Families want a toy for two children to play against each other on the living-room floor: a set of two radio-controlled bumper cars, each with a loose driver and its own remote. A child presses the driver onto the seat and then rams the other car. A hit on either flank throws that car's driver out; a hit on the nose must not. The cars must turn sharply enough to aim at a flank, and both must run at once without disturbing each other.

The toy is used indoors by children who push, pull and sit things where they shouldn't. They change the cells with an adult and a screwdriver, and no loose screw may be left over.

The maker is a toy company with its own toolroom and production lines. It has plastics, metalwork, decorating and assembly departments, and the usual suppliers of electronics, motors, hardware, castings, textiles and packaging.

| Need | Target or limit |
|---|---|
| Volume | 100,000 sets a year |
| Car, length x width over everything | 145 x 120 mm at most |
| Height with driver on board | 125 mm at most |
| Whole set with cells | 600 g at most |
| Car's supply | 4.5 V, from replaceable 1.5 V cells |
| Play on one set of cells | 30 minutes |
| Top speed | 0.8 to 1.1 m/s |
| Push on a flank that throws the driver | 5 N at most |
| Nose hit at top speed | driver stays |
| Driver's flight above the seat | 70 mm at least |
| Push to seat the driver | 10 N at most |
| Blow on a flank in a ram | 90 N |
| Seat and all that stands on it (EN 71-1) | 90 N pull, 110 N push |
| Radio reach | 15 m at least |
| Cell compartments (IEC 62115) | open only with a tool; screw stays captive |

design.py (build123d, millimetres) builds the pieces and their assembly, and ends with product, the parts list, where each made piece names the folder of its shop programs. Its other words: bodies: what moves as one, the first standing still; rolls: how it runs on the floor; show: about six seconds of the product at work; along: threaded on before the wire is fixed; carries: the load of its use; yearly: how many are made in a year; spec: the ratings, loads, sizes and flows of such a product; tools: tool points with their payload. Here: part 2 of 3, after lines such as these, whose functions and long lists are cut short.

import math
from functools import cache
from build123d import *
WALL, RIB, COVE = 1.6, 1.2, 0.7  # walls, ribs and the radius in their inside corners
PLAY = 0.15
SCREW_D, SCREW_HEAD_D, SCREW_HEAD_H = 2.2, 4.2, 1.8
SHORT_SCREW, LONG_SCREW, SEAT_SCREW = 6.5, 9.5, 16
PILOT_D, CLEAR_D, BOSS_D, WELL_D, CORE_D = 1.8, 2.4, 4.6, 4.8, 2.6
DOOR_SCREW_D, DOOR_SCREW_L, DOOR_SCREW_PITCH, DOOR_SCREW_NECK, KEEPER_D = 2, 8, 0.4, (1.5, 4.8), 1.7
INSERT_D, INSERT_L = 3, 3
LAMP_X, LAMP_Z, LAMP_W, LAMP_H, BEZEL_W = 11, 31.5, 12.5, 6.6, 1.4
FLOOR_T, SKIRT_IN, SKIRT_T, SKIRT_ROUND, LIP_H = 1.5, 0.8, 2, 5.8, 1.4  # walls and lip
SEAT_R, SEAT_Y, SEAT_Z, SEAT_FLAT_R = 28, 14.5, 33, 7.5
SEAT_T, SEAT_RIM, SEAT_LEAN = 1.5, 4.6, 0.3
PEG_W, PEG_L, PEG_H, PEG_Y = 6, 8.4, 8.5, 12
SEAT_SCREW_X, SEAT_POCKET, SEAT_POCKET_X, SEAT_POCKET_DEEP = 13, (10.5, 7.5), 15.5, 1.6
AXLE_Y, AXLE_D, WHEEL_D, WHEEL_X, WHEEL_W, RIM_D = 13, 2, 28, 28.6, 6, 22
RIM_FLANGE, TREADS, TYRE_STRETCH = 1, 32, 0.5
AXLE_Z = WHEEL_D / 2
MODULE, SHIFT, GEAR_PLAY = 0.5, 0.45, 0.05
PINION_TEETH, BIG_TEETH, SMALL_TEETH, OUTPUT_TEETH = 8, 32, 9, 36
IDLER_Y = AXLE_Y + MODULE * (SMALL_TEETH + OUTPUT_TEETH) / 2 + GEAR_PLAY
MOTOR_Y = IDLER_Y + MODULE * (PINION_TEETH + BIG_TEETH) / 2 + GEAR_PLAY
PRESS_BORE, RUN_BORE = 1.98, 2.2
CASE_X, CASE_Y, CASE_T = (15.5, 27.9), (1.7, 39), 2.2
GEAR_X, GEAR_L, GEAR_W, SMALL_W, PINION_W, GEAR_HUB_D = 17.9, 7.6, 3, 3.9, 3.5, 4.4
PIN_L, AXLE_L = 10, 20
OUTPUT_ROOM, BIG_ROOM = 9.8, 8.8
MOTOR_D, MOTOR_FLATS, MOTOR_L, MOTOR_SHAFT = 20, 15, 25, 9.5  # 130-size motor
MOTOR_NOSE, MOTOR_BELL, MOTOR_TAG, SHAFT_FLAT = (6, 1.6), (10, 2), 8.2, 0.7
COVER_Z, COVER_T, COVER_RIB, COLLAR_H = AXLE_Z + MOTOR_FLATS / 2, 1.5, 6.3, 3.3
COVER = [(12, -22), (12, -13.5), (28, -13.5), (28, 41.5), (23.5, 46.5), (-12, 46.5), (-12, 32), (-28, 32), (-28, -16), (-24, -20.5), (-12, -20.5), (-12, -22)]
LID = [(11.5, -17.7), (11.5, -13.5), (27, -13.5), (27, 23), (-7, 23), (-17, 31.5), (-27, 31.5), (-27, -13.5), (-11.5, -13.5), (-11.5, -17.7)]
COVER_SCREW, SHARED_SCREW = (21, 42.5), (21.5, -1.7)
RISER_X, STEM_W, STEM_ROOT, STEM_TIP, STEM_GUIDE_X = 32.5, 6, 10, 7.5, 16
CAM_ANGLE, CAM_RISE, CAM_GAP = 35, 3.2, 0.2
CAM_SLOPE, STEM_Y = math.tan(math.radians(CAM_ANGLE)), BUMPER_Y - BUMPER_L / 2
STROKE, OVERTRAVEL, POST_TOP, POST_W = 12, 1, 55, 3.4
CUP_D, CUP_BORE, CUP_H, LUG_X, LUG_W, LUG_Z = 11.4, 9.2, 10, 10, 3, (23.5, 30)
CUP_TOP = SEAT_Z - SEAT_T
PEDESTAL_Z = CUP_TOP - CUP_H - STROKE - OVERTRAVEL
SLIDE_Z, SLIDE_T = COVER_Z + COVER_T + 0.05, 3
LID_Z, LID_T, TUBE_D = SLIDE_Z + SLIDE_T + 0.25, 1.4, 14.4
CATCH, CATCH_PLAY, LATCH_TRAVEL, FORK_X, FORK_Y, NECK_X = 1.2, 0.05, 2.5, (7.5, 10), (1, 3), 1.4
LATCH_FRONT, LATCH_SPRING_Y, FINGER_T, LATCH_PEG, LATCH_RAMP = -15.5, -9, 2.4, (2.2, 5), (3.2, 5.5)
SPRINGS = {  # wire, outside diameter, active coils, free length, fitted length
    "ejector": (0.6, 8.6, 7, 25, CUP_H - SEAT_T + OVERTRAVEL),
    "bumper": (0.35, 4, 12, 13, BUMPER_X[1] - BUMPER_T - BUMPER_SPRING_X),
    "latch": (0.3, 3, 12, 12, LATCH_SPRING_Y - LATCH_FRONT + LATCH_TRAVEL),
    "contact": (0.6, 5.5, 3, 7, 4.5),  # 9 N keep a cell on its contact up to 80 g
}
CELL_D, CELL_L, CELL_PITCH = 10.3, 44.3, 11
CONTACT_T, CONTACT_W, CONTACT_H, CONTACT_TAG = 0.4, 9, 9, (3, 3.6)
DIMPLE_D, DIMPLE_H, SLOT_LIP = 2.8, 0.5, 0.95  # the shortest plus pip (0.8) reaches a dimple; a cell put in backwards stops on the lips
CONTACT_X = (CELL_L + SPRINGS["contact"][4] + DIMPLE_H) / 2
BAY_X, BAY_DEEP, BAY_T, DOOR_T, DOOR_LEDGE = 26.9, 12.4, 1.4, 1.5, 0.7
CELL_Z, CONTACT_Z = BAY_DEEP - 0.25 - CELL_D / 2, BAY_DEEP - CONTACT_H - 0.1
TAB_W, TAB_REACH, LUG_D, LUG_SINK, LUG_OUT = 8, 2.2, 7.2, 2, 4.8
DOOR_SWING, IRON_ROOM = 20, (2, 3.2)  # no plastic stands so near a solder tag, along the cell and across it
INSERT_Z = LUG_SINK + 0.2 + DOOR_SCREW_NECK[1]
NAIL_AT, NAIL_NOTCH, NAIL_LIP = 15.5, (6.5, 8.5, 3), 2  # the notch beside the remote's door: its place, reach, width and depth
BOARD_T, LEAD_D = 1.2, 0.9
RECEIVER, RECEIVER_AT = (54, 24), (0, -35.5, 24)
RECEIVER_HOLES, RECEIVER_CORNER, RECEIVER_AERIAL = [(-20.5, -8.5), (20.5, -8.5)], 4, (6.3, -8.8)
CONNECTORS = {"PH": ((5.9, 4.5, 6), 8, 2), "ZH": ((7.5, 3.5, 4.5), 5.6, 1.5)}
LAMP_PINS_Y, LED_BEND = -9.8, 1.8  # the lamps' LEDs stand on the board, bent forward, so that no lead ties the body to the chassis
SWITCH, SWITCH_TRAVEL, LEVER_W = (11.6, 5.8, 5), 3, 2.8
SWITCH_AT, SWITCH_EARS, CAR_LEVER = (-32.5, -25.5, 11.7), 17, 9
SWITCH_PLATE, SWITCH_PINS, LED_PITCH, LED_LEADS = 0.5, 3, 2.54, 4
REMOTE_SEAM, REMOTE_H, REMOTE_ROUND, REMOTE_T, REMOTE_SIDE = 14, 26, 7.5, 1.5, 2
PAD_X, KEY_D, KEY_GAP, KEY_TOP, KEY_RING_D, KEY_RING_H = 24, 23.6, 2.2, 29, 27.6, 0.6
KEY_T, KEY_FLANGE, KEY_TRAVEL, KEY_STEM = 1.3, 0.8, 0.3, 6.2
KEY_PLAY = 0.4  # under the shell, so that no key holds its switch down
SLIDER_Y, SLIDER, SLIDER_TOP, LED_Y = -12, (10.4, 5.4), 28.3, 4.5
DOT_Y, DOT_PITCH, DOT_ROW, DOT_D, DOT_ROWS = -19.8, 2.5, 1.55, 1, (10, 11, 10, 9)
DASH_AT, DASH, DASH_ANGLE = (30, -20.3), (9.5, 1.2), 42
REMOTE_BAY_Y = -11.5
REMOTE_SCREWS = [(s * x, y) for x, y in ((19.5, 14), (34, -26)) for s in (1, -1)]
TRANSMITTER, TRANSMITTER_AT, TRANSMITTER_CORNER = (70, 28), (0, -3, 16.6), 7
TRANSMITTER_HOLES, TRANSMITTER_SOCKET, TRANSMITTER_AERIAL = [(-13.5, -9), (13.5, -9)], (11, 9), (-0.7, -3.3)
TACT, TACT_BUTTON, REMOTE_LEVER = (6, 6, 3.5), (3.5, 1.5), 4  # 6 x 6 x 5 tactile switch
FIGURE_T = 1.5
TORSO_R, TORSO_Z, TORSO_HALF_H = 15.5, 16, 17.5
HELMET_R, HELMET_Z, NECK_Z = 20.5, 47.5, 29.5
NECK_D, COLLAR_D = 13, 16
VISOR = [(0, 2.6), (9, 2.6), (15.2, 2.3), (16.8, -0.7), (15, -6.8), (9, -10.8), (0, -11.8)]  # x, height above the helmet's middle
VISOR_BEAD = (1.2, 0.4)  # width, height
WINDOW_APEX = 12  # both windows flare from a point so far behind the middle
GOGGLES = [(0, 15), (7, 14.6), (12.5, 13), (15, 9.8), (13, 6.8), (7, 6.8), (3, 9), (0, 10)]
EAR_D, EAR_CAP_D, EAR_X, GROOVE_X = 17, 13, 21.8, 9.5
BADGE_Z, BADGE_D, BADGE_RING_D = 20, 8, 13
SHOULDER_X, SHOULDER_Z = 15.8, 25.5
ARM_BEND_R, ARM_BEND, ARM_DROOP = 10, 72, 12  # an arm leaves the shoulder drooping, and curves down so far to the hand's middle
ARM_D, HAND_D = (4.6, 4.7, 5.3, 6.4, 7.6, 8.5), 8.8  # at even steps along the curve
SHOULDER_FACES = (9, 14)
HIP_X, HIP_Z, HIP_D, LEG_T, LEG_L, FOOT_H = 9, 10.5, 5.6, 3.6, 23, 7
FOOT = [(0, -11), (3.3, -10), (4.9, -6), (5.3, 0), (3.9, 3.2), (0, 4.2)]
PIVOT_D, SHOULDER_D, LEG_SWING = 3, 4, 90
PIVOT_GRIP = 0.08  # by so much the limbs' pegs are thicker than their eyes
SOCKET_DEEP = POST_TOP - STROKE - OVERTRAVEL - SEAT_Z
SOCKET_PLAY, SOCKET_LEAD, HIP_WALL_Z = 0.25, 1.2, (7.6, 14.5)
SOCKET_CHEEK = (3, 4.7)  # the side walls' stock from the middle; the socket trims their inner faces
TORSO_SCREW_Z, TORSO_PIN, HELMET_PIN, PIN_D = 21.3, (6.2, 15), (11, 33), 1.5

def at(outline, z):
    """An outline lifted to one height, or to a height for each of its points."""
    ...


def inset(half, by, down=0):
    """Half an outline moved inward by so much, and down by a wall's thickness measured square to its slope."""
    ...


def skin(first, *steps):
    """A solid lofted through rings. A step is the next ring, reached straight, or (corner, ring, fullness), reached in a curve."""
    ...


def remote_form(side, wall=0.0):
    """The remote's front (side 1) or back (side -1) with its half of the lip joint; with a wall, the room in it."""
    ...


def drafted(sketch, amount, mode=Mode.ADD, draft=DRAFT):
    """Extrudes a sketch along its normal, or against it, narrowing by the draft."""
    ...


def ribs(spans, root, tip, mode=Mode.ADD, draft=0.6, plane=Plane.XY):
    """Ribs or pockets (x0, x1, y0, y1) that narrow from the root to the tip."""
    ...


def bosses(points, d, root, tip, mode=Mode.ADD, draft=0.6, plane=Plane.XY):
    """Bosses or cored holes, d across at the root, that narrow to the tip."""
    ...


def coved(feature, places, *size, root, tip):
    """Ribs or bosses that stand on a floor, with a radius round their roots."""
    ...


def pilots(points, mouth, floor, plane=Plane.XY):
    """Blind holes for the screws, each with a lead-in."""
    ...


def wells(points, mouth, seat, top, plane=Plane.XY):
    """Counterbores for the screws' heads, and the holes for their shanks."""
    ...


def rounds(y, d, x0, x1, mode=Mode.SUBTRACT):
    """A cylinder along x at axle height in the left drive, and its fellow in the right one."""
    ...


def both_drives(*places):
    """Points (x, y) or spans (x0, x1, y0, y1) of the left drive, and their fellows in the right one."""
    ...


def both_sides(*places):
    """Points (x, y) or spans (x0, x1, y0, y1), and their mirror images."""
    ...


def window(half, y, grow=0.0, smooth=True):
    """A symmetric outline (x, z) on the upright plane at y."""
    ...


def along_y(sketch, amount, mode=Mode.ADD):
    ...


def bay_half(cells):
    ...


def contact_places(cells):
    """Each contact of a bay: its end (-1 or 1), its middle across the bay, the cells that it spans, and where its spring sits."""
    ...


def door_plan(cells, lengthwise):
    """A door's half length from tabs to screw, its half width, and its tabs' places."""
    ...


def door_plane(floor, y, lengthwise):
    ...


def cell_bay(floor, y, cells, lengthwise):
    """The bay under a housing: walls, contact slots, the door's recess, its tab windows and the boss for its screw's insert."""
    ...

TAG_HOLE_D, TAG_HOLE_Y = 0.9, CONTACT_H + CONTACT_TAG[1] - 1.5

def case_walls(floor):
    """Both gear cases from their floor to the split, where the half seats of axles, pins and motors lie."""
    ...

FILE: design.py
def make_gear_cover():
    top, screws = COVER_Z + COVER_T, both_drives(COVER_SCREW, SHARED_SCREW)
    seat = LATCH_FRONT - LATCH_TRAVEL
    with BuildPart() as humps:
        rounds(AXLE_Y, 2 * (OUTPUT_ROOM + RIB), CASE_X[0] + 0.4, CASE_X[1] - 0.4, Mode.ADD)
        rounds(IDLER_Y, 2 * (BIG_ROOM + RIB), CASE_X[0] + 0.4, CASE_X[1] - 0.4, Mode.ADD)
        split(bisect_by=Plane.XY.offset(top - 0.3))
    with BuildPart() as cover:
        with BuildSketch(Plane.XY.offset(COVER_Z)) as deck:
            Polygon(*COVER, align=None)
            fillet(deck.vertices(), 0.6)
        extrude(amount=COVER_T)
        add(humps.part)
        bosses(screws, BOSS_D + 3, COVER_Z + 0.3, COVER_Z - COLLAR_H)
        # Two ribs tie the cases together
        edge, rear = CASE_X[0] + 0.5, MOTOR_Y - MOTOR_D / 2 - 0.4
        coved(ribs, both_drives((-edge, edge, rear - COVER_T, rear)), root=COVER_Z, tip=COVER_Z - COVER_RIB)
        case_walls(COVER_Z)
        # The radii end at the deck's edge, and where the motors lie against the deck
        extrude(deck.sketch, COVER_Z, both=True, mode=Mode.INTERSECT)
        ribs(both_drives((CASE_X[0] - MOTOR_L - 0.15, CASE_X[0], MOTOR_Y - 7.5, MOTOR_Y + 7.5)), COVER_Z - 1, COVER_Z, Mode.SUBTRACT)
        rounds(AXLE_Y, 2 * OUTPUT_ROOM, GEAR_X - 0.1, GEAR_X + GEAR_L + 0.1)
        rounds(IDLER_Y, 2 * BIG_ROOM, GEAR_X - 0.1, GEAR_X + GEAR_L + 0.1)
        bosses(screws, BOSS_D + 0.6, COVER_Z - COLLAR_H, COVER_Z, Mode.SUBTRACT, 3)
        bosses([*screws, *both_sides((SEAT_SCREW_X, AXLE_Y))], CLEAR_D, COVER_Z, top + 1, Mode.SUBTRACT, 0)
        ribs([(-LUG_X - 0.4, LUG_X + 0.4, AXLE_Y - TUBE_D / 2 - 0.4, AXLE_Y + TUBE_D / 2 + 0.4)], top + 0.5, COVER_Z - 0.5, Mode.SUBTRACT)
        # A stem is guided at its cam, 35 mm from the bumper's outer guide; the latch at both its ends
        side = FORK_X[1] + PLAY
        ribs(both_sides((side + 0.5, STEM_GUIDE_X, STEM_Y + 0.12 - RIB, STEM_Y + 0.12), (STEM_TIP + 0.5, STEM_GUIDE_X - 2, STEM_Y + STEM_W + 0.08, STEM_Y + STEM_W + 0.08 + RIB)), top, LID_Z)
        ribs(both_sides((side, side + RIB, seat - 0.5, STEM_Y - 0.3), (side, side + RIB, FORK_Y[0] - LATCH_TRAVEL, AXLE_Y - BOSS_D + 1)), top, LID_Z)
        # The latch's stops. The front one seats its spring, which the ramp squeezes as the latch is lowered.
        ribs([(-3, 3, FORK_Y[1], FORK_Y[1] + RIB), (-6, 6, seat - RIB, seat)], top, LID_Z)
        reach, rise = LATCH_RAMP
        with BuildPart(mode=Mode.PRIVATE) as ramp:
            ribs([(-1, 1, seat - reach - 0.7, seat - 0.05)], top, LID_Z + rise)
            split(bisect_by=Plane((0, seat, LID_Z), z_dir=(0, rise, reach)), keep=Keep.BOTTOM)
        add(ramp.part)
    return cover.part


def make_latch_cover():
    top, screws, seat_screws = LID_Z + LID_T, both_drives(SHARED_SCREW), both_sides((SEAT_SCREW_X, AXLE_Y))
    seat, foot = SEAT_Z - SEAT_POCKET_DEEP - RIB, PEDESTAL_Z
    with BuildPart() as lid:
        with BuildSketch(Plane.XY.offset(LID_Z)) as plate:
            Polygon(*LID, align=None)
            fillet(plate.vertices(), 1.5)
        extrude(amount=LID_T)
        bosses(screws, WELL_D + 2.2, LID_Z, COVER_Z + COVER_T)
        wells(screws, top + 0.1, COVER_Z + COVER_T + 1.3, COVER_Z)
        bosses([(0, AXLE_Y)], TUBE_D + 0.1, LID_Z, foot)
        bosses([(0, AXLE_Y)], TUBE_D - 0.2, top, CUP_TOP - 0.3)
        bosses([(0, AXLE_Y)], CUP_D + 0.6, foot, CUP_TOP, Mode.SUBTRACT, 0.52)
        bosses([(0, AXLE_Y)], CUP_D + 1, CUP_TOP - 0.3, CUP_TOP - 0.9, Mode.SUBTRACT, 40)
        bosses(seat_screws, BOSS_D + 0.2, top, seat)
        bosses(seat_screws, BOSS_D, LID_Z, COVER_Z + COVER_T)
        bosses(seat_screws, CLEAR_D + 0.2, seat, COVER_Z + COVER_T, Mode.SUBTRACT)
        ribs([(-LUG_X - 0.45, LUG_X + 0.45, AXLE_Y - LUG_W / 2 - 0.35, AXLE_Y + LUG_W / 2 + 0.35)], foot - 0.1, CUP_TOP, Mode.SUBTRACT, 0.52)
    return lid.part


def make_plunger():
    foot = CUP_TOP - CUP_H
    with BuildPart() as plunger:  # cup and lugs
        bosses([(0, 0)], CUP_D, foot, CUP_TOP)
        ribs([(-LUG_X, LUG_X, -LUG_W / 2, LUG_W / 2)], *LUG_Z)
        bosses([(0, 0)], CUP_BORE, foot, CUP_TOP - SEAT_T, Mode.SUBTRACT)
        ribs([(-POST_W / 2, POST_W / 2, -POST_W / 2, POST_W / 2)], CUP_TOP, POST_TOP, draft=0.55)
        fillet(plunger.edges().group_by(Axis.Z)[-1], 0.5)
    return plunger.part


def make_latch():
    """A light frame on a firm spring: it stays shut when the nose strikes at twice the car's speed."""
    face, catch_z, (inner, outer) = AXLE_Y - LUG_W / 2, LUG_Z[1] - STROKE + CATCH_PLAY, FORK_X
    cam = lambda x: STEM_Y + 0.3 + CAM_RISE - (x - STEM_TIP + CAM_GAP) * CAM_SLOPE
    notch, arm = LATCH_PEG[0] / 2 + 1, outer - 1.5
    half = [(0, LATCH_SPRING_Y), (notch, LATCH_SPRING_Y), (notch, LATCH_FRONT), (outer, LATCH_FRONT), (outer, cam(outer)), (NECK_X, cam(NECK_X)),
            (NECK_X, FORK_Y[0]), (outer, FORK_Y[0]), (outer, face - 2), (arm, face - 2), (arm, FORK_Y[1]), (0, FORK_Y[1])]
    opening = [(notch + 1, LATCH_FRONT + 1), (outer - 1, LATCH_FRONT + 1), (outer - 1, cam(outer - 1) - 1.5), (notch + 1, cam(notch + 1) - 1.5)]
    with BuildPart() as latch:
        with BuildSketch(Plane.XY.offset(SLIDE_Z)):
            Polygon(*half, align=None)
            Polygon(*opening, align=None, mode=Mode.SUBTRACT)
            mirror(about=Plane.YZ)
        extrude(amount=SLIDE_T)
        bosses([(0, SLIDE_Z + SLIDE_T / 2)], LATCH_PEG[0], -LATCH_SPRING_Y, LATCH_PEG[1] - LATCH_SPRING_Y, draft=4, plane=Plane.XZ)  # carries the spring
        with BuildSketch(Plane.YZ.offset(FORK_X[0])) as finger:  # its 30 degree ramp lets the plunger's lug past
            Polygon((face - FINGER_T + 0.1, catch_z), (face + CATCH, catch_z), (face + CATCH, catch_z + 0.6), (face - 0.2, catch_z + 0.6 + (CATCH + 0.2) / math.tan(math.radians(30))),
                    (face - 0.3, SLIDE_Z + SLIDE_T), (face - FINGER_T, SLIDE_Z + SLIDE_T), (face - FINGER_T, SLIDE_Z), align=None)
        extrude(finger.sketch, FORK_X[1] - FORK_X[0])
        mirror(about=Plane.YZ)
    return latch.part


def spring(kind):
    wire, outer, _, _, fitted = SPRINGS[kind]
    with BuildPart() as coil:
        with BuildSketch():
            Circle(outer / 2)
            Circle(outer / 2 - wire, mode=Mode.SUBTRACT)
        extrude(amount=fitted)
    return coil.part


def make_ejector_spring():
    return spring("ejector")


def make_bumper_spring():
    return spring("bumper")


def make_latch_spring():
    return spring("latch")


def make_contact_spring():
    return spring("contact")


def teeth(count, z):
    """A 20 degree involute gear's outline at height z, with a tooth toward +y. Pinions are shifted out, and wheels in."""
    way, angle = 1 if count < 17 else -1, math.radians(20)
    pitch = MODULE * count / 2
    base, tip, root = pitch * math.cos(angle), pitch + MODULE * (1 + way * (SHIFT - 0.15)), pitch + MODULE * (way * SHIFT - 1.25)
    involute = lambda a: math.tan(a) - a
    half = lambda r: (math.pi / 2 + 2 * way * SHIFT * math.tan(angle) - 0.04) / count + involute(angle) - involute(math.acos(min(base / r, 1)))
    start = max(base, root + 0.15)
    radii = [root, start, start + 0.4 * (tip - start), tip]
    polar = lambda r, a: (-r * math.sin(a), r * math.cos(a))
    with BuildSketch(Plane.XY.offset(z)) as outline:
        with BuildLine():
            for k in range(count):
                middle, step = 2 * math.pi * k / count, 2 * math.pi / count
                up, down = ([polar(r, middle + s * half(max(r, start))) for r in radii] for s in (-1, 1))
                for flank in (up, down):
                    Line(*flank[:2])
                    ThreePointArc(*flank[1:])
                Line(up[-1], down[-1])
                Line(down[0], polar(root, middle + step - half(start)))
        make_face()
    return outline.sketch


def bore(d, length):
    """A through bore along z with a lead-in at z = 0."""
    bosses([(0, 0)], d, 0, length, Mode.SUBTRACT, 0)
    bosses([(0, 0)], d + 0.4, 0, 0.35, Mode.SUBTRACT, 35)


def make_pinion():
    with BuildPart() as pinion:
        extrude(teeth(PINION_TEETH, 0), PINION_W)
        bore(PRESS_BORE, PINION_W)
        with Locations((0, SHAFT_FLAT, 0.4)):  # flat for the motor's shaft
            Box(PRESS_BORE, 0.5, PINION_W - 0.4, align=(Align.CENTER, Align.MIN, Align.MIN))
    return pinion.part


def dish(z, width, count):
    """Cores a wheel out on both faces, between its hub and its rim."""
    for face, deep in ((z, 0.8), (z + width, -0.8)):
        with BuildSketch(Plane.XY.offset(face)) as web:
            Circle(MODULE * count / 2 - 2.3)
            Circle(3.1, mode=Mode.SUBTRACT)
        extrude(web.sketch, deep, mode=Mode.SUBTRACT)


def make_compound_gear():
    with BuildPart() as gear:
        extrude(teeth(SMALL_TEETH, 0), SMALL_W)
        extrude(teeth(BIG_TEETH, SMALL_W), GEAR_W)
        dish(SMALL_W, GEAR_W, BIG_TEETH)
        bosses([(0, 0)], GEAR_HUB_D, SMALL_W + GEAR_W, GEAR_L)
        bore(RUN_BORE, GEAR_L)
    return gear.part


def make_output_gear():
    with BuildPart() as gear:
        extrude(teeth(OUTPUT_TEETH, 0.3), GEAR_W)
        dish(0.3, GEAR_W, OUTPUT_TEETH)
        bosses([(0, 0)], GEAR_HUB_D, 0.3 + GEAR_W, GEAR_L)
        bosses([(0, 0)], GEAR_HUB_D, 0.3, 0)
        bore(PRESS_BORE, GEAR_L)
    return gear.part


def make_hub():
    width = RIM_FLANGE + WHEEL_W
    with BuildPart() as hub:
        bosses([(0, 0)], RIM_D + 1.6, 0, RIM_FLANGE, draft=0)
        bosses([(0, 0)], RIM_D, RIM_FLANGE, width - 0.5)
        bosses([(0, 0)], RIM_D - 0.14, width - 0.5, width, draft=35)
        bosses([(0, 0)], RIM_D - 2.8, 0, width - FLOOR_T, Mode.SUBTRACT)
        bosses([(0, 0)], BOSS_D + 0.2, width - FLOOR_T, 0)
        bore(PRESS_BORE, width)
    return hub.part


def make_tyre():
    with BuildPart() as tyre:
        with BuildSketch():
            Circle(WHEEL_D / 2)
            with PolarLocations(WHEEL_D / 2, TREADS, 180 / TREADS):
                Rectangle(1, 1.1, mode=Mode.SUBTRACT)
        extrude(amount=WHEEL_W)
        bosses([(0, 0)], RIM_D - TYRE_STRETCH, 0, WHEEL_W, Mode.SUBTRACT)
    return tyre.part


def pin(length):
    with BuildPart() as rod:
        Cylinder(AXLE_D / 2, length, align=(Align.CENTER, Align.CENTER, Align.MIN))
        chamfer(rod.edges().filter_by(GeomType.CIRCLE), 0.2)
    return rod.part


def make_axle():  # knurled up to 2.2 under gear and hub, then hardened
    return pin(AXLE_L)


def make_gear_pin():  # ISO 2338
    return pin(PIN_L)


def board(size, corner, holes):
    with BuildPart() as laminate:
        with BuildSketch():
            RectangleRounded(*size, corner)
            with Locations(*holes):
                Circle(CLEAR_D / 2, mode=Mode.SUBTRACT)
        extrude(amount=BOARD_T)
    return laminate.part


def make_receiver():
    return board(RECEIVER, RECEIVER_CORNER, RECEIVER_HOLES)


def make_transmitter():
    return board(TRANSMITTER, TRANSMITTER_CORNER, TRANSMITTER_HOLES)


def half_moon(grow, z, places=(Location(),)):
    """A key's outline round the middle of its pair."""
    with BuildSketch() as moon:
        Circle(KEY_D / 2 + grow)
        with Locations((0, KEY_GAP / 2 - grow)):
            Rectangle(2 * KEY_D, KEY_D, align=(Align.CENTER, Align.MIN), mode=Mode.INTERSECT)
        fillet(moon.vertices(), max(0.8 + grow, 0.4))
    return Sketch([moon.face().moved(Location((0, 0, z)) * place) for place in places])


KEYS = {name: Location((x, 0, 0), turn) for name, x, turn in (("forward", -PAD_X, 0), ("back", -PAD_X, 180), ("left", PAD_X, 90), ("right", PAD_X, -90))}


def make_remote_front():
    board_screws = [(TRANSMITTER_AT[0] + x, TRANSMITTER_AT[1] + y) for x, y in TRANSMITTER_HOLES]
    board_top, pads = TRANSMITTER_AT[2] + BOARD_T, both_sides((PAD_X, 0))
    with BuildPart() as room:
        add(remote_form(1, REMOTE_T))
        bosses(REMOTE_SCREWS, BOSS_D + 0.4, REMOTE_H, REMOTE_SEAM - 2, Mode.SUBTRACT, 1.3)
        bosses(board_screws, BOSS_D + 0.2, REMOTE_H, board_top, Mode.SUBTRACT, 1.3)
    with BuildPart() as dashes:
        with BuildSketch(Plane.XY.offset(REMOTE_SEAM + 4)):
            with Locations(Location(DASH_AT, DASH_ANGLE)):
                SlotOverall(*DASH)
            mirror(about=Plane.YZ)
        extrude(amount=REMOTE_H, dir=(0, 0, 1))
        add(remote_form(1, 0.45), mode=Mode.SUBTRACT)
    with BuildPart() as front:
        add(remote_form(1))
        add(room.part, mode=Mode.SUBTRACT)
        bosses(pads, KEY_RING_D + 0.7, REMOTE_H - 0.6, REMOTE_H + KEY_RING_H, draft=30)
        extrude(half_moon(0.2, REMOTE_H + 2, KEYS.values()), REMOTE_T + 2.2, dir=(0, 0, -1), mode=Mode.SUBTRACT)
        with BuildSketch(Plane.XY.offset(REMOTE_H)) as openings:
            with Locations((0, SLIDER_Y)):
                SlotOverall(SLIDER[0] + SWITCH_TRAVEL + 0.8, SLIDER[1] + 0.6)
            with Locations((0, LED_Y)):
                Circle(1.6)
        extrude(openings.sketch, -REMOTE_T - 0.2, mode=Mode.SUBTRACT)
        with BuildSketch(Plane.XY.offset(REMOTE_H)) as dots:
            for row, count in enumerate(DOT_ROWS):
                with Locations((0, DOT_Y - row * DOT_ROW)), GridLocations(DOT_PITCH, 0, count, 1):
                    Circle(DOT_D / 2)
        extrude(dots.sketch, -0.5, mode=Mode.SUBTRACT)
        add(dashes.part, mode=Mode.SUBTRACT)
        pilots(REMOTE_SCREWS, REMOTE_SEAM, REMOTE_SEAM + SHORT_SCREW)
        pilots(board_screws, board_top, board_top + SHORT_SCREW - 0.3)
    return front.part


def nail_notch(grow=0.0, mode=Mode.SUBTRACT):
    """The notch beside the remote's door, or, grown, its walls."""
    reach, width, deep = NAIL_NOTCH
    with BuildSketch(door_plane(-0.5, REMOTE_BAY_Y, False)) as plan:
        with Locations((bay_half(2) - 0.5, NAIL_AT)):
            Rectangle(reach + DOOR_LEDGE + 0.5 + grow, width + 2 * grow, align=(Align.MIN, Align.CENTER))
        fillet(plan.vertices().group_by(Axis.X)[-1], 1.5 + grow)
    drafted(plan.sketch, deep + 0.5 + grow, mode)


def make_remote_back():
    with BuildPart() as room:
        add(remote_form(-1, REMOTE_T))
        bosses(REMOTE_SCREWS, WELL_D + 2 * RIB + 0.2, 0, REMOTE_SEAM, Mode.SUBTRACT)
        nail_notch(RIB)
    with BuildPart() as back:
        add(remote_form(-1))
        add(room.part, mode=Mode.SUBTRACT)
        bosses(REMOTE_SCREWS[:2], BOSS_D + 2, REMOTE_SEAM, REMOTE_SEAM + 2, Mode.SUBTRACT, 0)
        wells(REMOTE_SCREWS, -0.5, REMOTE_SEAM - BAY_T, REMOTE_SEAM + 1)
        cell_bay(0, REMOTE_BAY_Y, 2, False)
        nail_notch()
        # Ribs that back the board up under the keys
        ribs(both_sides((PAD_X - KEY_STEM - 1, BAY_X - 0.5, -RIB / 2, RIB / 2)), BAY_DEEP + BAY_T - 0.2, TRANSMITTER_AT[2] - 0.2)
    return back.part


def make_key():
    under, dome_r = REMOTE_H - REMOTE_T - KEY_PLAY, 70
    with BuildPart() as key:
        drafted(half_moon(0, under - 1), KEY_TOP + 1 - under + 1)
        with Locations((0, 0, KEY_TOP - dome_r)):
            Sphere(dome_r, rotation=(0, 90, 0), mode=Mode.INTERSECT)
        fillet(key.faces().filter_by(GeomType.SPHERE).edges(), 0.6)
        # Lip and ears that stop under the shell, hollow and stem
        ribs([(-KEY_D / 3, KEY_D / 3, KEY_GAP / 2 - KEY_FLANGE, KEY_GAP)], under - 1, under)
        with BuildSketch(Plane.XY.offset(under - 1)) as ears:
            with PolarLocations(KEY_D / 2, 2, 45, 180):
                Rectangle(2 * KEY_FLANGE + 0.4, 3)
        extrude(ears.sketch, 1)
        drafted(half_moon(-KEY_T, under - 1), KEY_TOP - 2.1 - under + 1, Mode.SUBTRACT)
        bosses([(0, KEY_STEM)], 2.8, KEY_TOP - 2, TRANSMITTER_AT[2] + BOARD_T + TACT[2] + TACT_BUTTON[1])
        with BuildSketch(Plane.XY.offset(KEY_TOP - 0.85)) as arrow:
            Polygon((-3.4, 5.4), (3.4, 5.4), (0, 8.8), align=None)
        extrude(arrow.sketch, 2, mode=Mode.SUBTRACT)
    return key.part


def make_slider():
    under, lever_top = REMOTE_H - REMOTE_T - 2 * PLAY, TRANSMITTER_AT[2] + BOARD_T + SWITCH[2] + REMOTE_LEVER
    with BuildPart() as slider:
        with BuildSketch(Plane.XY.offset(under)) as knob:
            SlotOverall(*SLIDER)
        drafted(knob.sketch, SLIDER_TOP - under)
        fillet(slider.faces().sort_by(Axis.Z)[-1].edges(), 1)
        # Flange and socket for the switch's lever
        ribs([(-SLIDER[0] / 2 - SWITCH_TRAVEL - 0.8, SLIDER[0] / 2 + SWITCH_TRAVEL + 0.8, -SLIDER[1] / 2 - 1, SLIDER[1] / 2 + 1)], under - RIB, under)
        ribs([(-LEVER_W / 2 - PLAY, LEVER_W / 2 + PLAY) * 2], under - RIB, lever_top, Mode.SUBTRACT)
    return slider.part


def torso_form(side, wall=0.0):
    """Egg, neck and collar; with a wall, the room in them."""
    r, h = TORSO_R - wall, TORSO_HALF_H - wall
    angle = lambda z: math.degrees(math.asin((z - TORSO_Z) / h))
    width = lambda z: r * math.cos(math.radians(angle(z)))
    low, high, neck = wall + 0.15, NECK_Z - wall - 0.3, NECK_D / 2 - wall
    collar = NECK_Z + FIGURE_T + 0.2
    top = [(neck, high + 0.2), (neck, collar + 3), (0, collar + 3)] if wall else [
        (neck, high + 0.1), (neck, collar), (COLLAR_D / 2, collar + 0.1), (COLLAR_D / 2, collar + RIB), (0, collar + RIB + 0.3)]
    with BuildPart() as form:
        with BuildSketch(Plane.YZ.rotated((0, 0, 180 * (side > 0)))):
            with BuildLine():
                EllipticalCenterArc((0, TORSO_Z), r, h, start_angle=angle(low), arc_size=angle(high) - angle(low))
                Polyline((width(high), high), *top, (0, wall - 0.1), (width(low), low))
            make_face()
        revolve(axis=Axis.Z)
    return form.part


def helmet_form(side, wall=0.0):
    """The ball with its flat underside; with a wall, the room in it."""
    r, low = HELMET_R - wall, NECK_Z + wall
    rim = (math.sqrt(r * r - (HELMET_Z - low - 0.1) ** 2), low + 0.1)
    with BuildPart() as form:
        with BuildSketch(Plane.YZ.rotated((0, 0, 180 * (side > 0)))):
            with BuildLine():
                ThreePointArc(rim, (r, HELMET_Z), (0, HELMET_Z + r))
                Polyline((0, HELMET_Z + r), (0, low - 0.4), rim)
            make_face()
        revolve(axis=Axis.Z)
    return form.part


def across(z, d, x0, x1, mode=Mode.ADD):
    """A pair of cylinders along x, in the plane where the driver's halves meet."""
    with Locations(*((s * (x0 + x1) / 2, 0, z) for s in (1, -1))):
        Cylinder(d / 2, x1 - x0, rotation=(0, 90, 0), mode=mode)


def pins(point, side, deep):
    """Two pins on the front half, or their holes in the back one."""
    bosses(both_sides(point), PIN_D + 0.08 * (side > 0), 0, -deep - 0.4 * (side > 0), Mode.ADD if side < 0 else Mode.SUBTRACT, 0, Plane.XZ)


def leg_slots(side, mode=Mode.SUBTRACT):
    ribs(both_sides((HIP_X - LEG_T / 2 - 0.25, HIP_X + LEG_T / 2 + 0.25, -2, HIP_Z + HIP_D / 2 + 0.15)), 0, TORSO_R if side < 0 else -HIP_D / 2 - 0.02, mode, 0.55, Plane.XZ)


def seat_socket(side, mode=Mode.SUBTRACT):
    """One half of the socket for the seat's peg: a flared mouth, and a roof on which the plunger's post bears."""
    wide, long = PEG_W / 2 + SOCKET_PLAY, PEG_L / 2 + SOCKET_PLAY + side * (PEG_Y - AXLE_Y)
    flare = SOCKET_LEAD + 0.5
    rows = [(-0.5, wide + flare, long + flare, 6), (SOCKET_LEAD, wide, long, 0.6), (SOCKET_DEEP, wide, long, 0.6)]  # height, half width, length, draft
    sections = []
    for z, x, y, draft in rows:
        lean = math.tan(math.radians(draft))
        with BuildSketch(Plane.XY.offset(z), mode=Mode.PRIVATE) as section:
            Polygon(*[(x, 0), (x - lean * y, side * y), (lean * y - x, side * y), (-x, 0)][::side], align=None)
        sections.append(section.face().moved(Location((0, 0, z))))
    loft(sections, ruled=True, mode=mode)


def torso(side):
    """The front (side -1) or back (side 1) half."""
    root, gap, screw, own = -side * TORSO_R, LEG_T / 2 + 0.1, [(0, TORSO_SCREW_Z)], Keep.TOP if side < 0 else Keep.BOTTOM
    with BuildPart() as room:
        add(torso_form(side, FIGURE_T))
        # The socket's roof, its mouth, the rib between them, and the walls that carry hips and shoulders
        ribs([(-HIP_X + gap, HIP_X - gap, *z) for z in ((SOCKET_DEEP - 0.16, SOCKET_DEEP + FIGURE_T + 0.16), (-1, 2 * SOCKET_LEAD))], root, 0, Mode.SUBTRACT, plane=Plane.XZ)
        ribs([(-RIB / 2 - 0.1, RIB / 2 + 0.1, 0, SOCKET_DEEP + 1)], root, 0, Mode.SUBTRACT, plane=Plane.XZ)
        ribs(both_sides((HIP_X - gap - 1.7, HIP_X - gap + 0.05, *HIP_WALL_Z), (HIP_X + gap - 0.05, TORSO_R, HIP_Z - 4, HIP_Z + 3.6),
                        (SHOULDER_FACES[0] - 0.15, TORSO_R, SHOULDER_Z - 3.3, SHOULDER_Z + 3.3)), root, 0, Mode.SUBTRACT, plane=Plane.XZ)
        # The socket's side walls keep the driver upright on the seat's peg, and step out to the hip walls under the roof
        ribs(both_sides((*SOCKET_CHEEK, 0, HIP_Z)), root, 0, Mode.SUBTRACT, plane=Plane.XZ)
        ribs(both_sides((SOCKET_CHEEK[0] + 1, HIP_X - gap - 1, HIP_WALL_Z[0], HIP_Z)), root, 0, Mode.SUBTRACT, plane=Plane.XZ)
        bosses(both_sides(TORSO_PIN), PIN_D + 2.5, root, 0, Mode.SUBTRACT, plane=Plane.XZ)
        bosses(screw, BOSS_D + 0.3 if side < 0 else WELL_D + 2 * RIB + 0.2, root, 0, Mode.SUBTRACT, plane=Plane.XZ)
        split(bisect_by=Plane.XZ, keep=own)
        under_roof = [edge for pocket in room.solids().sort_by(SortBy.VOLUME)[:2] for edge in pocket.edges()]
        fillet([edge for edge in under_roof if abs((edge @ 0.5).Y) > 0.05], COVE)
    with BuildPart() as badge:
        with BuildSketch(Plane.XZ.offset(TORSO_R - 4)):
            with Locations((0, BADGE_Z)):
                Circle(BADGE_RING_D / 2)
                Circle(BADGE_RING_D / 2 - 1.2, mode=Mode.SUBTRACT)
                Circle(BADGE_D / 2)
        extrude(amount=6)
        add(torso_form(side).moved(Location((0, -0.7, 0))), mode=Mode.INTERSECT)
    with BuildPart() as half:
        add(torso_form(side))
        across(SHOULDER_Z, SHOULDER_D + 2.2, *SHOULDER_FACES)
        if side < 0:
            add(badge.part)
        split(bisect_by=Plane.XZ, keep=own)
        add(room.part, mode=Mode.SUBTRACT)
        seat_socket(side)
        leg_slots(side)
        across(HIP_Z, PIVOT_D - PIVOT_GRIP, HIP_X - gap - 2, HIP_X + gap + 1.8, Mode.SUBTRACT)
        across(SHOULDER_Z, SHOULDER_D - PIVOT_GRIP, SHOULDER_FACES[0] - 0.5, TORSO_R, Mode.SUBTRACT)
        across(SHOULDER_Z, SHOULDER_D + 1.6, SHOULDER_FACES[0] - 1.8, SHOULDER_FACES[0], Mode.SUBTRACT)  # room for the peg's head
        pins(TORSO_PIN, side, 2.5)
        if side < 0:
            pilots(screw, 0, SHORT_SCREW, Plane.XZ)
        else:
            wells(screw, -TORSO_R, -BAY_T, 1, Plane.XZ)
    return half.part


def make_torso_front():
    return torso(-1)


def make_torso_back():
    return torso(1)


def scaled(outline, factors):
    """A window's outline on the helmet, with each point scaled about the window's middle."""
    middle = (outline[0][1] + outline[-1][1]) / 2
    return [(x * f, HELMET_Z + middle + (z - middle) * f) for (x, z), f in zip(outline, factors)]


def helmet_windows():
    for outline in (VISOR, GOGGLES):
        reach = [WINDOW_APEX + math.sqrt(HELMET_R ** 2 - x * x - z * z) for x, z in outline]
        loft([window(scaled(outline, [(WINDOW_APEX - y) / r for r in reach]), y) for y in (-3, -HELMET_R - 1)], ruled=True, mode=Mode.SUBTRACT)


def crown_grooves(side, r, low):
    """The two grooves over a ball of radius r, down to so far above its middle."""
    with BuildPart() as grooves:
        with Locations(*((s * GROOVE_X, 0, HELMET_Z) for s in (1, -1))):
            Torus(math.sqrt(r ** 2 - GROOVE_X ** 2) + 0.25, 0.5, rotation=(0, 90, -90 * side))
        ribs([(-HELMET_R, HELMET_R, -30, 30)], HELMET_Z + low, 0, Mode.SUBTRACT)
    return grooves.part

def helmet(side):
    """The front (side -1) or back (side 1) half."""
    ear_r = math.sqrt(HELMET_R ** 2 - EAR_D ** 2 / 4)
    with BuildPart() as room:
        add(helmet_form(side, FIGURE_T))
        bosses(both_sides(HELMET_PIN), PIN_D + 2.8, -side * HELMET_R, 0, Mode.SUBTRACT, plane=Plane.XZ)
    with BuildPart() as trims:
        with BuildSketch(Plane.XY.offset(HELMET_Z).rotated((180 * (side > 0), 0, 0))):
            Polygon((ear_r - 2, 0), (ear_r - 2, EAR_D / 2), (EAR_X - 1.5, EAR_D / 2 - 0.3), (EAR_X - 1.2, EAR_CAP_D / 2 + 0.3), (EAR_X - 0.4, EAR_CAP_D / 2 - 0.3), (EAR_X, 0), align=None)
        revolve(axis=Axis((0, 0, HELMET_Z), (1, 0, 0)), revolution_arc=360)
        mirror(about=Plane.YZ)
    with BuildPart() as bead:
        along_y(window(scaled(VISOR, [1] * len(VISOR)), -3, VISOR_BEAD[0]), -HELMET_R)
        with Locations((0, 0, HELMET_Z)):
            Sphere(HELMET_R + VISOR_BEAD[1], mode=Mode.INTERSECT)
    with BuildPart() as half:
        add(helmet_form(side))
        add(trims.part)
        if side < 0:
            add(bead.part)
        add(crown_grooves(side, HELMET_R, GOGGLES[-1][1]), mode=Mode.SUBTRACT)
        split(bisect_by=Plane.XZ, keep=Keep.TOP if side < 0 else Keep.BOTTOM)
        add(room.part, mode=Mode.SUBTRACT)
        bosses([(0, 0)], NECK_D + 0.06, NECK_Z - 1, NECK_Z + 3, Mode.SUBTRACT, 0)
        if side < 0:
            helmet_windows()
        pins(HELMET_PIN, side, 2.5)
    return half.part


def make_helmet_front():
    return helmet(-1)


def make_helmet_back():
    return helmet(1)


def make_face_plate():
    inner, outer = HELMET_R - FIGURE_T - 0.05, HELMET_R - 0.6
    with BuildPart() as pads:
        for outline in (VISOR, GOGGLES):
            raised = scaled(outline, [0.91] * len(outline))
            loft([window(raised, -3, -0.12), window(raised, -HELMET_R - 1, -0.35)], ruled=True)
        with Locations((0, 0, HELMET_Z)):
            Sphere(outer, mode=Mode.INTERSECT)
        add(crown_grooves(-1, outer, VISOR[0][1] + 1), mode=Mode.SUBTRACT)
    with BuildPart() as face:
        with Locations((0, 0, HELMET_Z)):
            Sphere(inner)
            add(pads.part.moved(Location((0, 0, -HELMET_Z))))
            Sphere(inner - RIB, mode=Mode.SUBTRACT)
        split(bisect_by=Plane.XZ.offset(4))
        ribs([(-HELMET_R, HELMET_R, HELMET_Z - HELMET_R, HELMET_Z + VISOR[-1][1] - 0.2)], HELMET_R, 0, Mode.SUBTRACT, plane=Plane.XZ)
    return face.part


def arm_section(turn):
    """The plane across an arm, so many degrees along its curve from the torso's face."""
    start, angle = math.radians(ARM_DROOP), math.radians(ARM_DROOP + turn)
    x, z = ARM_BEND_R * (math.sin(angle) - math.sin(start)), ARM_BEND_R * (math.cos(angle) - math.cos(start))
    return Plane((SHOULDER_FACES[1] - SHOULDER_X + 1 + x, 0, z), x_dir=(-math.sin(angle), 0, -math.cos(angle)), z_dir=(math.cos(angle), 0, -math.sin(angle)))


def palm():
    """The hollow in the side of an arm that faces the torso, from under the peg to the hand."""
    (x, _, z), top = arm_section(ARM_BEND).origin, -(SHOULDER_D + RIB) / 2 - 0.15
    with BuildPart() as hollow:
        with BuildSketch(Plane.YZ.offset(-2)) as drop:
            with BuildLine():
                Polyline((-2.2, z), (-0.9, top), (0.9, top), (2.2, z))
                ThreePointArc((2.2, z), (0, z - 2.4), (-2.2, z))
            make_face()
        drafted(drop.sketch, x + HAND_D)
        with Locations((x + 1.8 - ARM_BEND_R, 0, z - 1)):
            Cylinder(ARM_BEND_R, HAND_D, rotation=(90, 0, 0), mode=Mode.INTERSECT)
    return hollow.part


def make_arm():
    """Round the middle of the shoulder, with x outward."""
    inner, outer = (x - SHOULDER_X for x in SHOULDER_FACES)
    step, hand, r = ARM_BEND / len(ARM_D), arm_section(ARM_BEND), HAND_D / 2
    rows = [(arm_section(k * step), d / 2) for k, d in enumerate((ARM_D[0], *ARM_D), -1)]
    rows += [(hand.offset(r * math.sin(angle)), r * math.cos(angle)) for angle in map(math.radians, range(0, 90, 21))]
    with BuildPart() as arm:
        for plane, radius in rows:
            with BuildSketch(plane):
                Circle(radius)
        loft()
        split(bisect_by=Plane.YZ.offset(outer + PLAY))
        add(palm(), mode=Mode.SUBTRACT)
        # Headed peg
        bosses([(0, 0)], SHOULDER_D, inner - 0.5, 0, draft=0, plane=Plane.YZ)
        bosses([(0, 0)], SHOULDER_D + 1.2, inner - PLAY, inner - PLAY - RIB, draft=0, plane=Plane.YZ)
    return arm.part


def foot_form(wall=0.0):
    """The shoe; with a wall, the hollow in its sole."""
    top = FOOT_H - LEG_L
    ankle = [Vector(x * 0.45, y * (0.3 if y < 0 else 0.7), top) for x, y in FOOT]
    if wall:
        return skin(inset(at(FOOT, -LEG_L - 1), wall), (inset(at(FOOT, top - 1.8), wall + 0.3), at(ankle, top - 1.7), 0.7))
    return skin(at(FOOT, -LEG_L), (inset(at(FOOT, top - 0.3), 0.2), ankle, 0.75))


def make_leg():
    """Hanging from its hip at the origin, with the toes toward -y."""
    top = FOOT_H - LEG_L
    with BuildPart() as leg:
        add(foot_form())
        add(foot_form(RIB), mode=Mode.SUBTRACT)
        with BuildSketch(Plane.YZ) as shin:
            Circle(HIP_D / 2)
            Polygon((-HIP_D / 2, 0), (-HIP_D / 2, top - 0.8), (HIP_D / 2, top - 0.8), (HIP_D / 2, 0), align=None)
        with BuildPart(mode=Mode.PRIVATE) as bar:
            extrude(shin.sketch, LEG_T / 2, both=True)
            fillet(bar.faces().filter_by(Axis.X).edges().filter_by_position(Axis.Z, top, HIP_D), 0.8)
        add(bar.part)
        Cylinder(PIVOT_D / 2, LEG_T + 3.4, rotation=(0, 90, 0))  # stub axles
    return leg.part




def pan_screw(*shank):
    """A pan head with a cross recess, on a shank whose outline runs from the head to the tip."""
    with BuildPart() as screw:
        with BuildSketch(Plane.XZ):
            with BuildLine():
                Polyline((SCREW_HEAD_D / 2, 1), (SCREW_HEAD_D / 2, 0), *shank, (0, shank[-1][1]), (0, SCREW_HEAD_H))
                RadiusArc((0, SCREW_HEAD_H), (SCREW_HEAD_D / 2, 1), 3.2)
            make_face()
        revolve(axis=Axis.Z)
        with BuildSketch(Plane.XY.offset(SCREW_HEAD_H)):
            Rectangle(2.1, 0.5)
            Rectangle(0.5, 2.1)
        extrude(amount=-1.1, mode=Mode.SUBTRACT)
    return screw.part


def make_screw(length=SHORT_SCREW):
    return pan_screw((SCREW_D / 2, 0), (SCREW_D / 2, 1.8 - length), (0.2, -length))


def make_long_screw():
    return make_screw(LONG_SCREW)


def make_seat_screw():
    return make_screw(SEAT_SCREW)


def make_door_screw():
    r, neck, run = DOOR_SCREW_D / 2, DOOR_SCREW_NECK[0] / 2, DOOR_SCREW_NECK[1]
    return pan_screw((neck, 0), (neck, -run), (r, -run), (r, 0.25 - DOOR_SCREW_L), (neck, -DOOR_SCREW_L))


def make_insert():
    with BuildPart() as insert:
        bosses([(0, 0)], INSERT_D, 0, -INSERT_L, draft=0)
        bosses([(0, 0)], DOOR_SCREW_D, 0, -INSERT_L, Mode.SUBTRACT, 0)
    return insert.part


def make_cell():
    with BuildPart() as cell:
        bosses([(0, 0)], CELL_D, 0, CELL_L - 1.2, draft=0)
        chamfer(cell.edges().filter_by(GeomType.CIRCLE), 0.4)
        bosses([(0, 0)], 3.7, CELL_L - 1.2, CELL_L, draft=0)
    return cell.part


def make_motor():
    with BuildPart() as motor:
        with BuildSketch():
            Circle(MOTOR_D / 2)
            Rectangle(MOTOR_FLATS, MOTOR_D, mode=Mode.INTERSECT)
        extrude(amount=-MOTOR_L)
        bosses([(0, 0)], MOTOR_NOSE[0], 0, MOTOR_NOSE[1], draft=0)
        bosses([(0, 0)], MOTOR_BELL[0], -MOTOR_L, -MOTOR_L - MOTOR_BELL[1], draft=0)
        with BuildSketch(Plane.XY.offset(-MOTOR_L)) as tags:
            with GridLocations(0, 2 * MOTOR_TAG, 1, 2):
                Rectangle(2, 0.4)
        extrude(tags.sketch, -3)
        bosses([(0, 0)], AXLE_D + 0.06, MOTOR_NOSE[1], -MOTOR_L - 0.1, Mode.SUBTRACT, 0)
    return motor.part


def make_motor_shaft():
    with BuildPart() as shaft:
        bosses([(0, 0)], AXLE_D, -MOTOR_L, MOTOR_SHAFT, draft=0)
        chamfer(shaft.edges().filter_by(GeomType.CIRCLE), 0.2)
        with Locations((0, SHAFT_FLAT, MOTOR_SHAFT)):
            Box(AXLE_D, 1, PINION_W - 0.3, align=(Align.CENTER, Align.MIN, Align.MAX), mode=Mode.SUBTRACT)
    return shaft.part


def make_led(leads=LED_LEADS, foot=0.0):
    """With a foot, its leads are bent toward -y."""
    with BuildPart() as led:
        bosses([(0, 0)], 3.8, 0, 1, draft=0)
        bosses([(0, 0)], 3, 1, 3.7, draft=0)
        with Locations((0, 0, 3.7)):
            Sphere(1.5)
        with GridLocations(LED_PITCH, 0, 2, 1):
            Box(0.5, 0.5, leads, align=(Align.CENTER, Align.CENTER, Align.MAX))
        if foot:
            with Locations((0, 0.25, -leads)), GridLocations(LED_PITCH, 0, 2, 1):
                Box(0.5, foot + 0.25, 0.5, align=(Align.CENTER, Align.MAX, Align.CENTER))
    return led.part


def make_lamp_led():
    return make_led(LED_BEND, LAMP_Z - RECEIVER_AT[2] - BOARD_T)


def slide_switch(ears):
    """The case, with the face that the lever leaves at z = 0 and its travel along x."""
    with BuildPart() as case:
        Box(*SWITCH, align=(Align.CENTER, Align.CENTER, Align.MAX))
        if ears:
            with BuildSketch() as plate:
                SlotOverall(SWITCH_EARS + BOSS_D, SWITCH[1] - 1)
                with GridLocations(SWITCH_EARS, 0, 2, 1):
                    Circle(CLEAR_D / 2, mode=Mode.SUBTRACT)
            extrude(plate.sketch, -SWITCH_PLATE)
            with Locations((0, 0, -SWITCH[2])), GridLocations(SWITCH_PINS, 0, 3, 1):
                Box(0.5, 1.4, 2.5, align=(Align.CENTER, Align.CENTER, Align.MAX))
        Box(LEVER_W + SWITCH_TRAVEL, LEVER_W + 0.1, 2, mode=Mode.SUBTRACT)
        with Locations((0, 0, -2)):
            Box(LEVER_W + SWITCH_TRAVEL + 2.2, LEVER_W + 1.5, 2.1, mode=Mode.SUBTRACT)
    return case.part


def lever(length):
    with BuildPart() as slide:
        with Locations((0, 0, -2)):
            Box(LEVER_W + 2, LEVER_W + 1.4, 2)
            Box(LEVER_W, LEVER_W, length + 2, align=(Align.CENTER, Align.CENTER, Align.MIN))
    return slide.part


def make_car_switch():
    return slide_switch(True)


def make_car_switch_lever():
    return lever(CAR_LEVER)


def make_remote_switch():
    return slide_switch(False)


def make_remote_switch_lever():
    return lever(REMOTE_LEVER)


def make_tact_switch():
    with BuildPart() as case:
        Box(*TACT, align=(Align.CENTER, Align.CENTER, Align.MIN))
        bosses([(0, 0)], TACT_BUTTON[0] + 0.08, TACT[2], TACT[2] - 2 - KEY_TRAVEL, Mode.SUBTRACT, 0)
    return case.part


def make_tact_button():
    with BuildPart() as button:
        bosses([(0, 0)], TACT_BUTTON[0], TACT[2] - 2, TACT[2] + TACT_BUTTON[1], draft=0)
    return button.part


def plug_outline(size, grow):
    """A plug's body with its polarising key."""
    with BuildSketch(Plane.XY.offset(1.6)) as outline:
        Rectangle(size[0] - 1.1 + 2 * grow, size[1] - 1.4 + 2 * grow)
        with Locations((0, size[1] / 2 - 0.6)):
            Rectangle(1.6 + 2 * grow, 1.2 + 2 * grow)
    return outline.sketch


def make_socket(family="PH"):
    size = CONNECTORS[family][0]
    with BuildPart() as socket:
        Box(*size, align=(Align.CENTER, Align.CENTER, Align.MIN))
        extrude(plug_outline(size, -0.015), size[2], mode=Mode.SUBTRACT)
    return socket.part


def make_plug(family="PH"):
    size, height, _ = CONNECTORS[family]
    with BuildPart() as plug:
        extrude(plug_outline(size, 0), height - 1.6)
        with Locations((0, 0, height)):
            Box(*size[:2], 1, align=(Align.CENTER, Align.CENTER, Align.MAX))
    return plug.part


def make_motor_socket():
    return make_socket("ZH")


def make_motor_plug():
    return make_plug("ZH")


CAR_PLACES = {"Blue": Location(), "Red": Location((-255, -47, 0), 6)}
REMOTE_PLACES = {"Blue": Location((20.5, -113, 0), 87), "Red": Location((-149.5, -134, 0), 47)}
LYING = {"Blue": ((-37, -80.5), 28, 9, 0), "Red": ((-184.5, -85), -5, 9, 46)}
ARMS, LEGS = {"Blue": (45, 55), "Red": (40, 60)}, {"Blue": (55, 50), "Red": (30, 80)}
OTHER = {"Blue": "Red", "Red": "Blue"}
UP, DOWN, LEFT, RIGHT, AFT, FORE = (0, 0, 1), (0, 0, -1), (1, 0, 0), (-1, 0, 0), (0, 1, 0), (0, -1, 0)
ALONG_X = (0, 90, 0)
GREASE = "silicone grease"  # dosed on teeth, bearings, cams, catches and slides at the steps that name it

copies = {}
plan = {key: [] for key in ("joins", "joints", "stops", "couples", "followers", "springs", "cables", "drives", "order")}
bodies = {}


class Unit:
    """A car, a remote or a driver. It takes places in its own coordinates, and lists them in the set's."""

    def __init__(self, name, place):
        self.name, self.place, self.steps = name, place, []
        bodies[name] = []

    def point(self, p):
        return [round(v, 4) for v in (self.place * Location(p)).position]

    def way(self, v):
        return [round(a - b, 5) for a, b in zip((self.place * Location(v)).position, self.place.position)]

    def called(self, part):
        return f"{self.name} {part}".strip()

    def copy(self, piece, place=Location(), body=""):
        copies.setdefault(piece, []).append(self.place * place)
        name = f"{piece}-{len(copies[piece])}"
        bodies.setdefault(self.called(body), []).append(name)
        return name

    def step(self, names, way=None, travel=30, **more):
        return {"put": names if isinstance(names, list) else [names], **({"from": self.way(way), "travel": travel} if way else {}), **more}

    def put(self, *how, **more):
        self.steps.append(self.step(*how, **more))

    def group(self, name, *steps):
        plan["order"].append({"group": self.called(name), "steps": list(steps)})
        return "@" + self.called(name)

    def screws(self, points, z, way, piece="Screw"):
        names = [self.copy(piece, Location((*p, z), (0 if way == UP else 180, 0, 0))) for p in points]
        self.put(names, way, 40)
        return names

    def joint(self, name, kind, where, axis, **more):
        plan["joints"].append({"name": self.called(name), "type": kind, "on": self.name, "moves": self.called(name),
                               "at": self.point(where), "axis": self.way(axis), **more})
        return self.called(name)

    def stops(self, joint, *ends):
        plan["stops"] += [{"joint": joint, "at": value, "between": [a, b]} for value, a, b in ends]

    def spring(self, kind, seat, way, body):
        """A coil spring from its seat on the unit to the body that it pushes."""
        name = self.copy(f"{kind.capitalize()} spring", Plane(seat, z_dir=way).location)
        end = Vector(seat) + Vector(way) * SPRINGS[kind][4]
        plan["springs"].append({"copy": name, "from": [self.name, self.point(seat)], "to": [self.called(body), self.point(end)]})
        return name

    def lead(self, colour, start, first, *points, last=DOWN):
        """A 26 AWG lead, soldered or crimped at its ends, with the way in which it starts and ends."""
        through = [[self.name, self.point(p)] for p in (start, *points)]
        through[0].append(self.way(first))
        through[-1].append(self.way(last))
        plan["cables"].append({"d": LEAD_D, "finish": f"{colour} plastic", "through": through})

    def connector(self, board, place, pieces=("Socket", "Plug")):
        socket, plug = (self.copy(piece, place) for piece in pieces)
        join((socket, board, "solder"), (plug, socket, "press"))  # the plug holds by its friction lock, and pulls out by hand
        return socket, plug

    def contacts(self, housing, floor, y, cells):
        """Pushes a bay's contacts in, and gives the tags of its plus and its minus."""
        names, tags = [], []
        for end, middle, span, sprung in contact_places(cells):
            foot = (end * CONTACT_X, y + middle, floor + CONTACT_Z)
            plate = self.copy("End contact" if span == 1 else "Bridge contact", Plane(foot, x_dir=(0, end, 0), z_dir=(end, 0, 0)).location)
            join((plate, housing, "press"))
            if span == 1:
                tags.append((end * (CONTACT_X + CONTACT_T / 2), foot[1], foot[2] + TAG_HOLE_Y))
            if sprung is not None:
                coil = self.copy("Contact spring", Plane((end * CONTACT_X, y + sprung, floor + CELL_Z), z_dir=(-end, 0, 0)).location)
                join((coil, plate, "solder"))
                plate = self.group(f"contact {len(names) + 1}", self.step(plate), self.step(coil, (-end, 0, 0), 10))
            names.append(self.step(plate, DOWN, 25))
        return names, tags

    def insert(self, housing, floor, y, cells, lengthwise):
        """The thread for a door's screw. It is set hot from inside, so that the screw draws it onto its shoulder."""
        name = self.copy("Insert", door_plane(floor, y, lengthwise).location * Location((door_plan(cells, lengthwise)[0] + LUG_OUT, 0, INSERT_Z + INSERT_L)))
        join((name, housing, "press"))
        return self.step(name, UP, 15)

    def close_bay(self, piece, floor, y, cells, lengthwise):
        """Cells, door and the door's screw."""
        rows = [(end, y + sprung) for end, _, _, sprung in contact_places(cells) if sprung is not None]
        self.put([self.copy("Cell", Plane((end * (CELL_L + DIMPLE_H - CONTACT_X), row, floor + CELL_Z), z_dir=(-end, 0, 0)).location) for end, row in rows], DOWN, 25)
        frame, a = door_plane(floor, y, lengthwise), door_plan(cells, lengthwise)[0]
        hinge = frame.from_local_coords((-a - 0.9, 0, DOOR_T))
        self.put(self.copy(piece, frame.location), frame.x_dir - frame.z_dir * 0.5, 25, turn={"at": self.point(hinge), "axis": self.way(frame.y_dir), "angle": DOOR_SWING})
        screw = frame.from_local_coords((a + LUG_OUT, 0, LUG_SINK + 0.2))
        self.screws([(screw.X, screw.Y)], screw.Z, DOWN, "Door screw")

    def lay_down(self, way=UP, on=None, where=(0, 0, 0), **free):
        plan["order"] += [{"group": self.name, "steps": self.steps}, {"put": ["@" + self.name], "from": list(UP), "travel": 90}]
        if free:
            plan["joints"].append({"name": self.name, "type": "turn-slide" if "about" in free else "slide", "on": on or FIRST, "moves": self.name,
                                   "at": self.point(where), "axis": list(way), "loose": True, **free})


def join(*pairs):
    plan["joins"] += [list(p) for p in pairs]


def drive(car, side, turn):
    """One wheel with its gears and motor."""
    on = lambda x, y, spin=0: turn * Location((x, y, AXLE_Z), ALONG_X) * Rotation(0, 0, spin)
    out = on(0, 0).z_axis.direction
    wheel, idler, rotor = (f"{side} {part}" for part in ("wheel", "idler", "motor"))
    axle, gear = car.copy("Axle", on(WHEEL_X + RIM_FLANGE + WHEEL_W - AXLE_L, AXLE_Y), wheel), car.copy("Output gear", on(GEAR_X, AXLE_Y), wheel)
    hub, tyre = car.copy("Hub", on(WHEEL_X, AXLE_Y), wheel), car.copy("Tyre", on(WHEEL_X + RIM_FLANGE, AXLE_Y), wheel)
    compound, gear_pin = car.copy("Compound gear", on(GEAR_X, IDLER_Y), idler), car.copy("Gear pin", on((sum(CASE_X) - PIN_L) / 2, IDLER_Y))
    motor, shaft = car.copy("Motor", on(CASE_X[0], MOTOR_Y)), car.copy("Motor shaft", on(CASE_X[0], MOTOR_Y, 180 / PINION_TEETH), rotor)
    pinion = car.copy("Pinion", on(CASE_X[0] + MOTOR_SHAFT - PINION_W, MOTOR_Y, 180 / PINION_TEETH), rotor)
    # Gear and hub sit on knurls, the pinion on a flat, and the tyre is stretched on; the walls beside them keep all four from walking off
    join((gear, axle, "press"), (hub, axle, "press"), (tyre, hub, "press"), (pinion, shaft, "press"))
    for name, y in ((wheel, AXLE_Y), (idler, IDLER_Y), (rotor, MOTOR_Y)):
        car.joint(name, "hinge", on(GEAR_X + GEAR_L / 2, y).position, LEFT)
    plan["couples"] += [{"follows": car.called(idler), "drive": car.called(wheel), "ratio": -OUTPUT_TEETH / SMALL_TEETH, "between": [compound, gear]},
                        {"follows": car.called(rotor), "drive": car.called(idler), "ratio": -BIG_TEETH / PINION_TEETH, "between": [pinion, compound]}]
    # 1 mN m at 10000 rpm and 1.45 mN m at the controller's current limit, through two stages of 4:1 and 90 % each; the tyre slips at about 0.011 N m
    plan["drives"].append({"joint": car.called(wheel), "by": [motor, shaft], "rated": 0.0129, "peak": 0.018, "speed": 3750, "brake": False})
    back = on(0, 0).y_axis.direction
    train = [car.step(car.group(wheel, car.step(axle), car.step(gear, -out, 15), car.step(hub, out, 15), car.step(tyre, out, 15))),
             car.step(car.group(idler, car.step(compound), car.step(gear_pin, out, 15)), back, 20),
             car.step(car.group(rotor, car.step([motor, shaft]), car.step(pinion, out, 10)), back, 20)]
    car.put(car.group(f"{side} drive", *train), UP, grease=GREASE)  # meshed in a nest, and laid in together
    return tyre
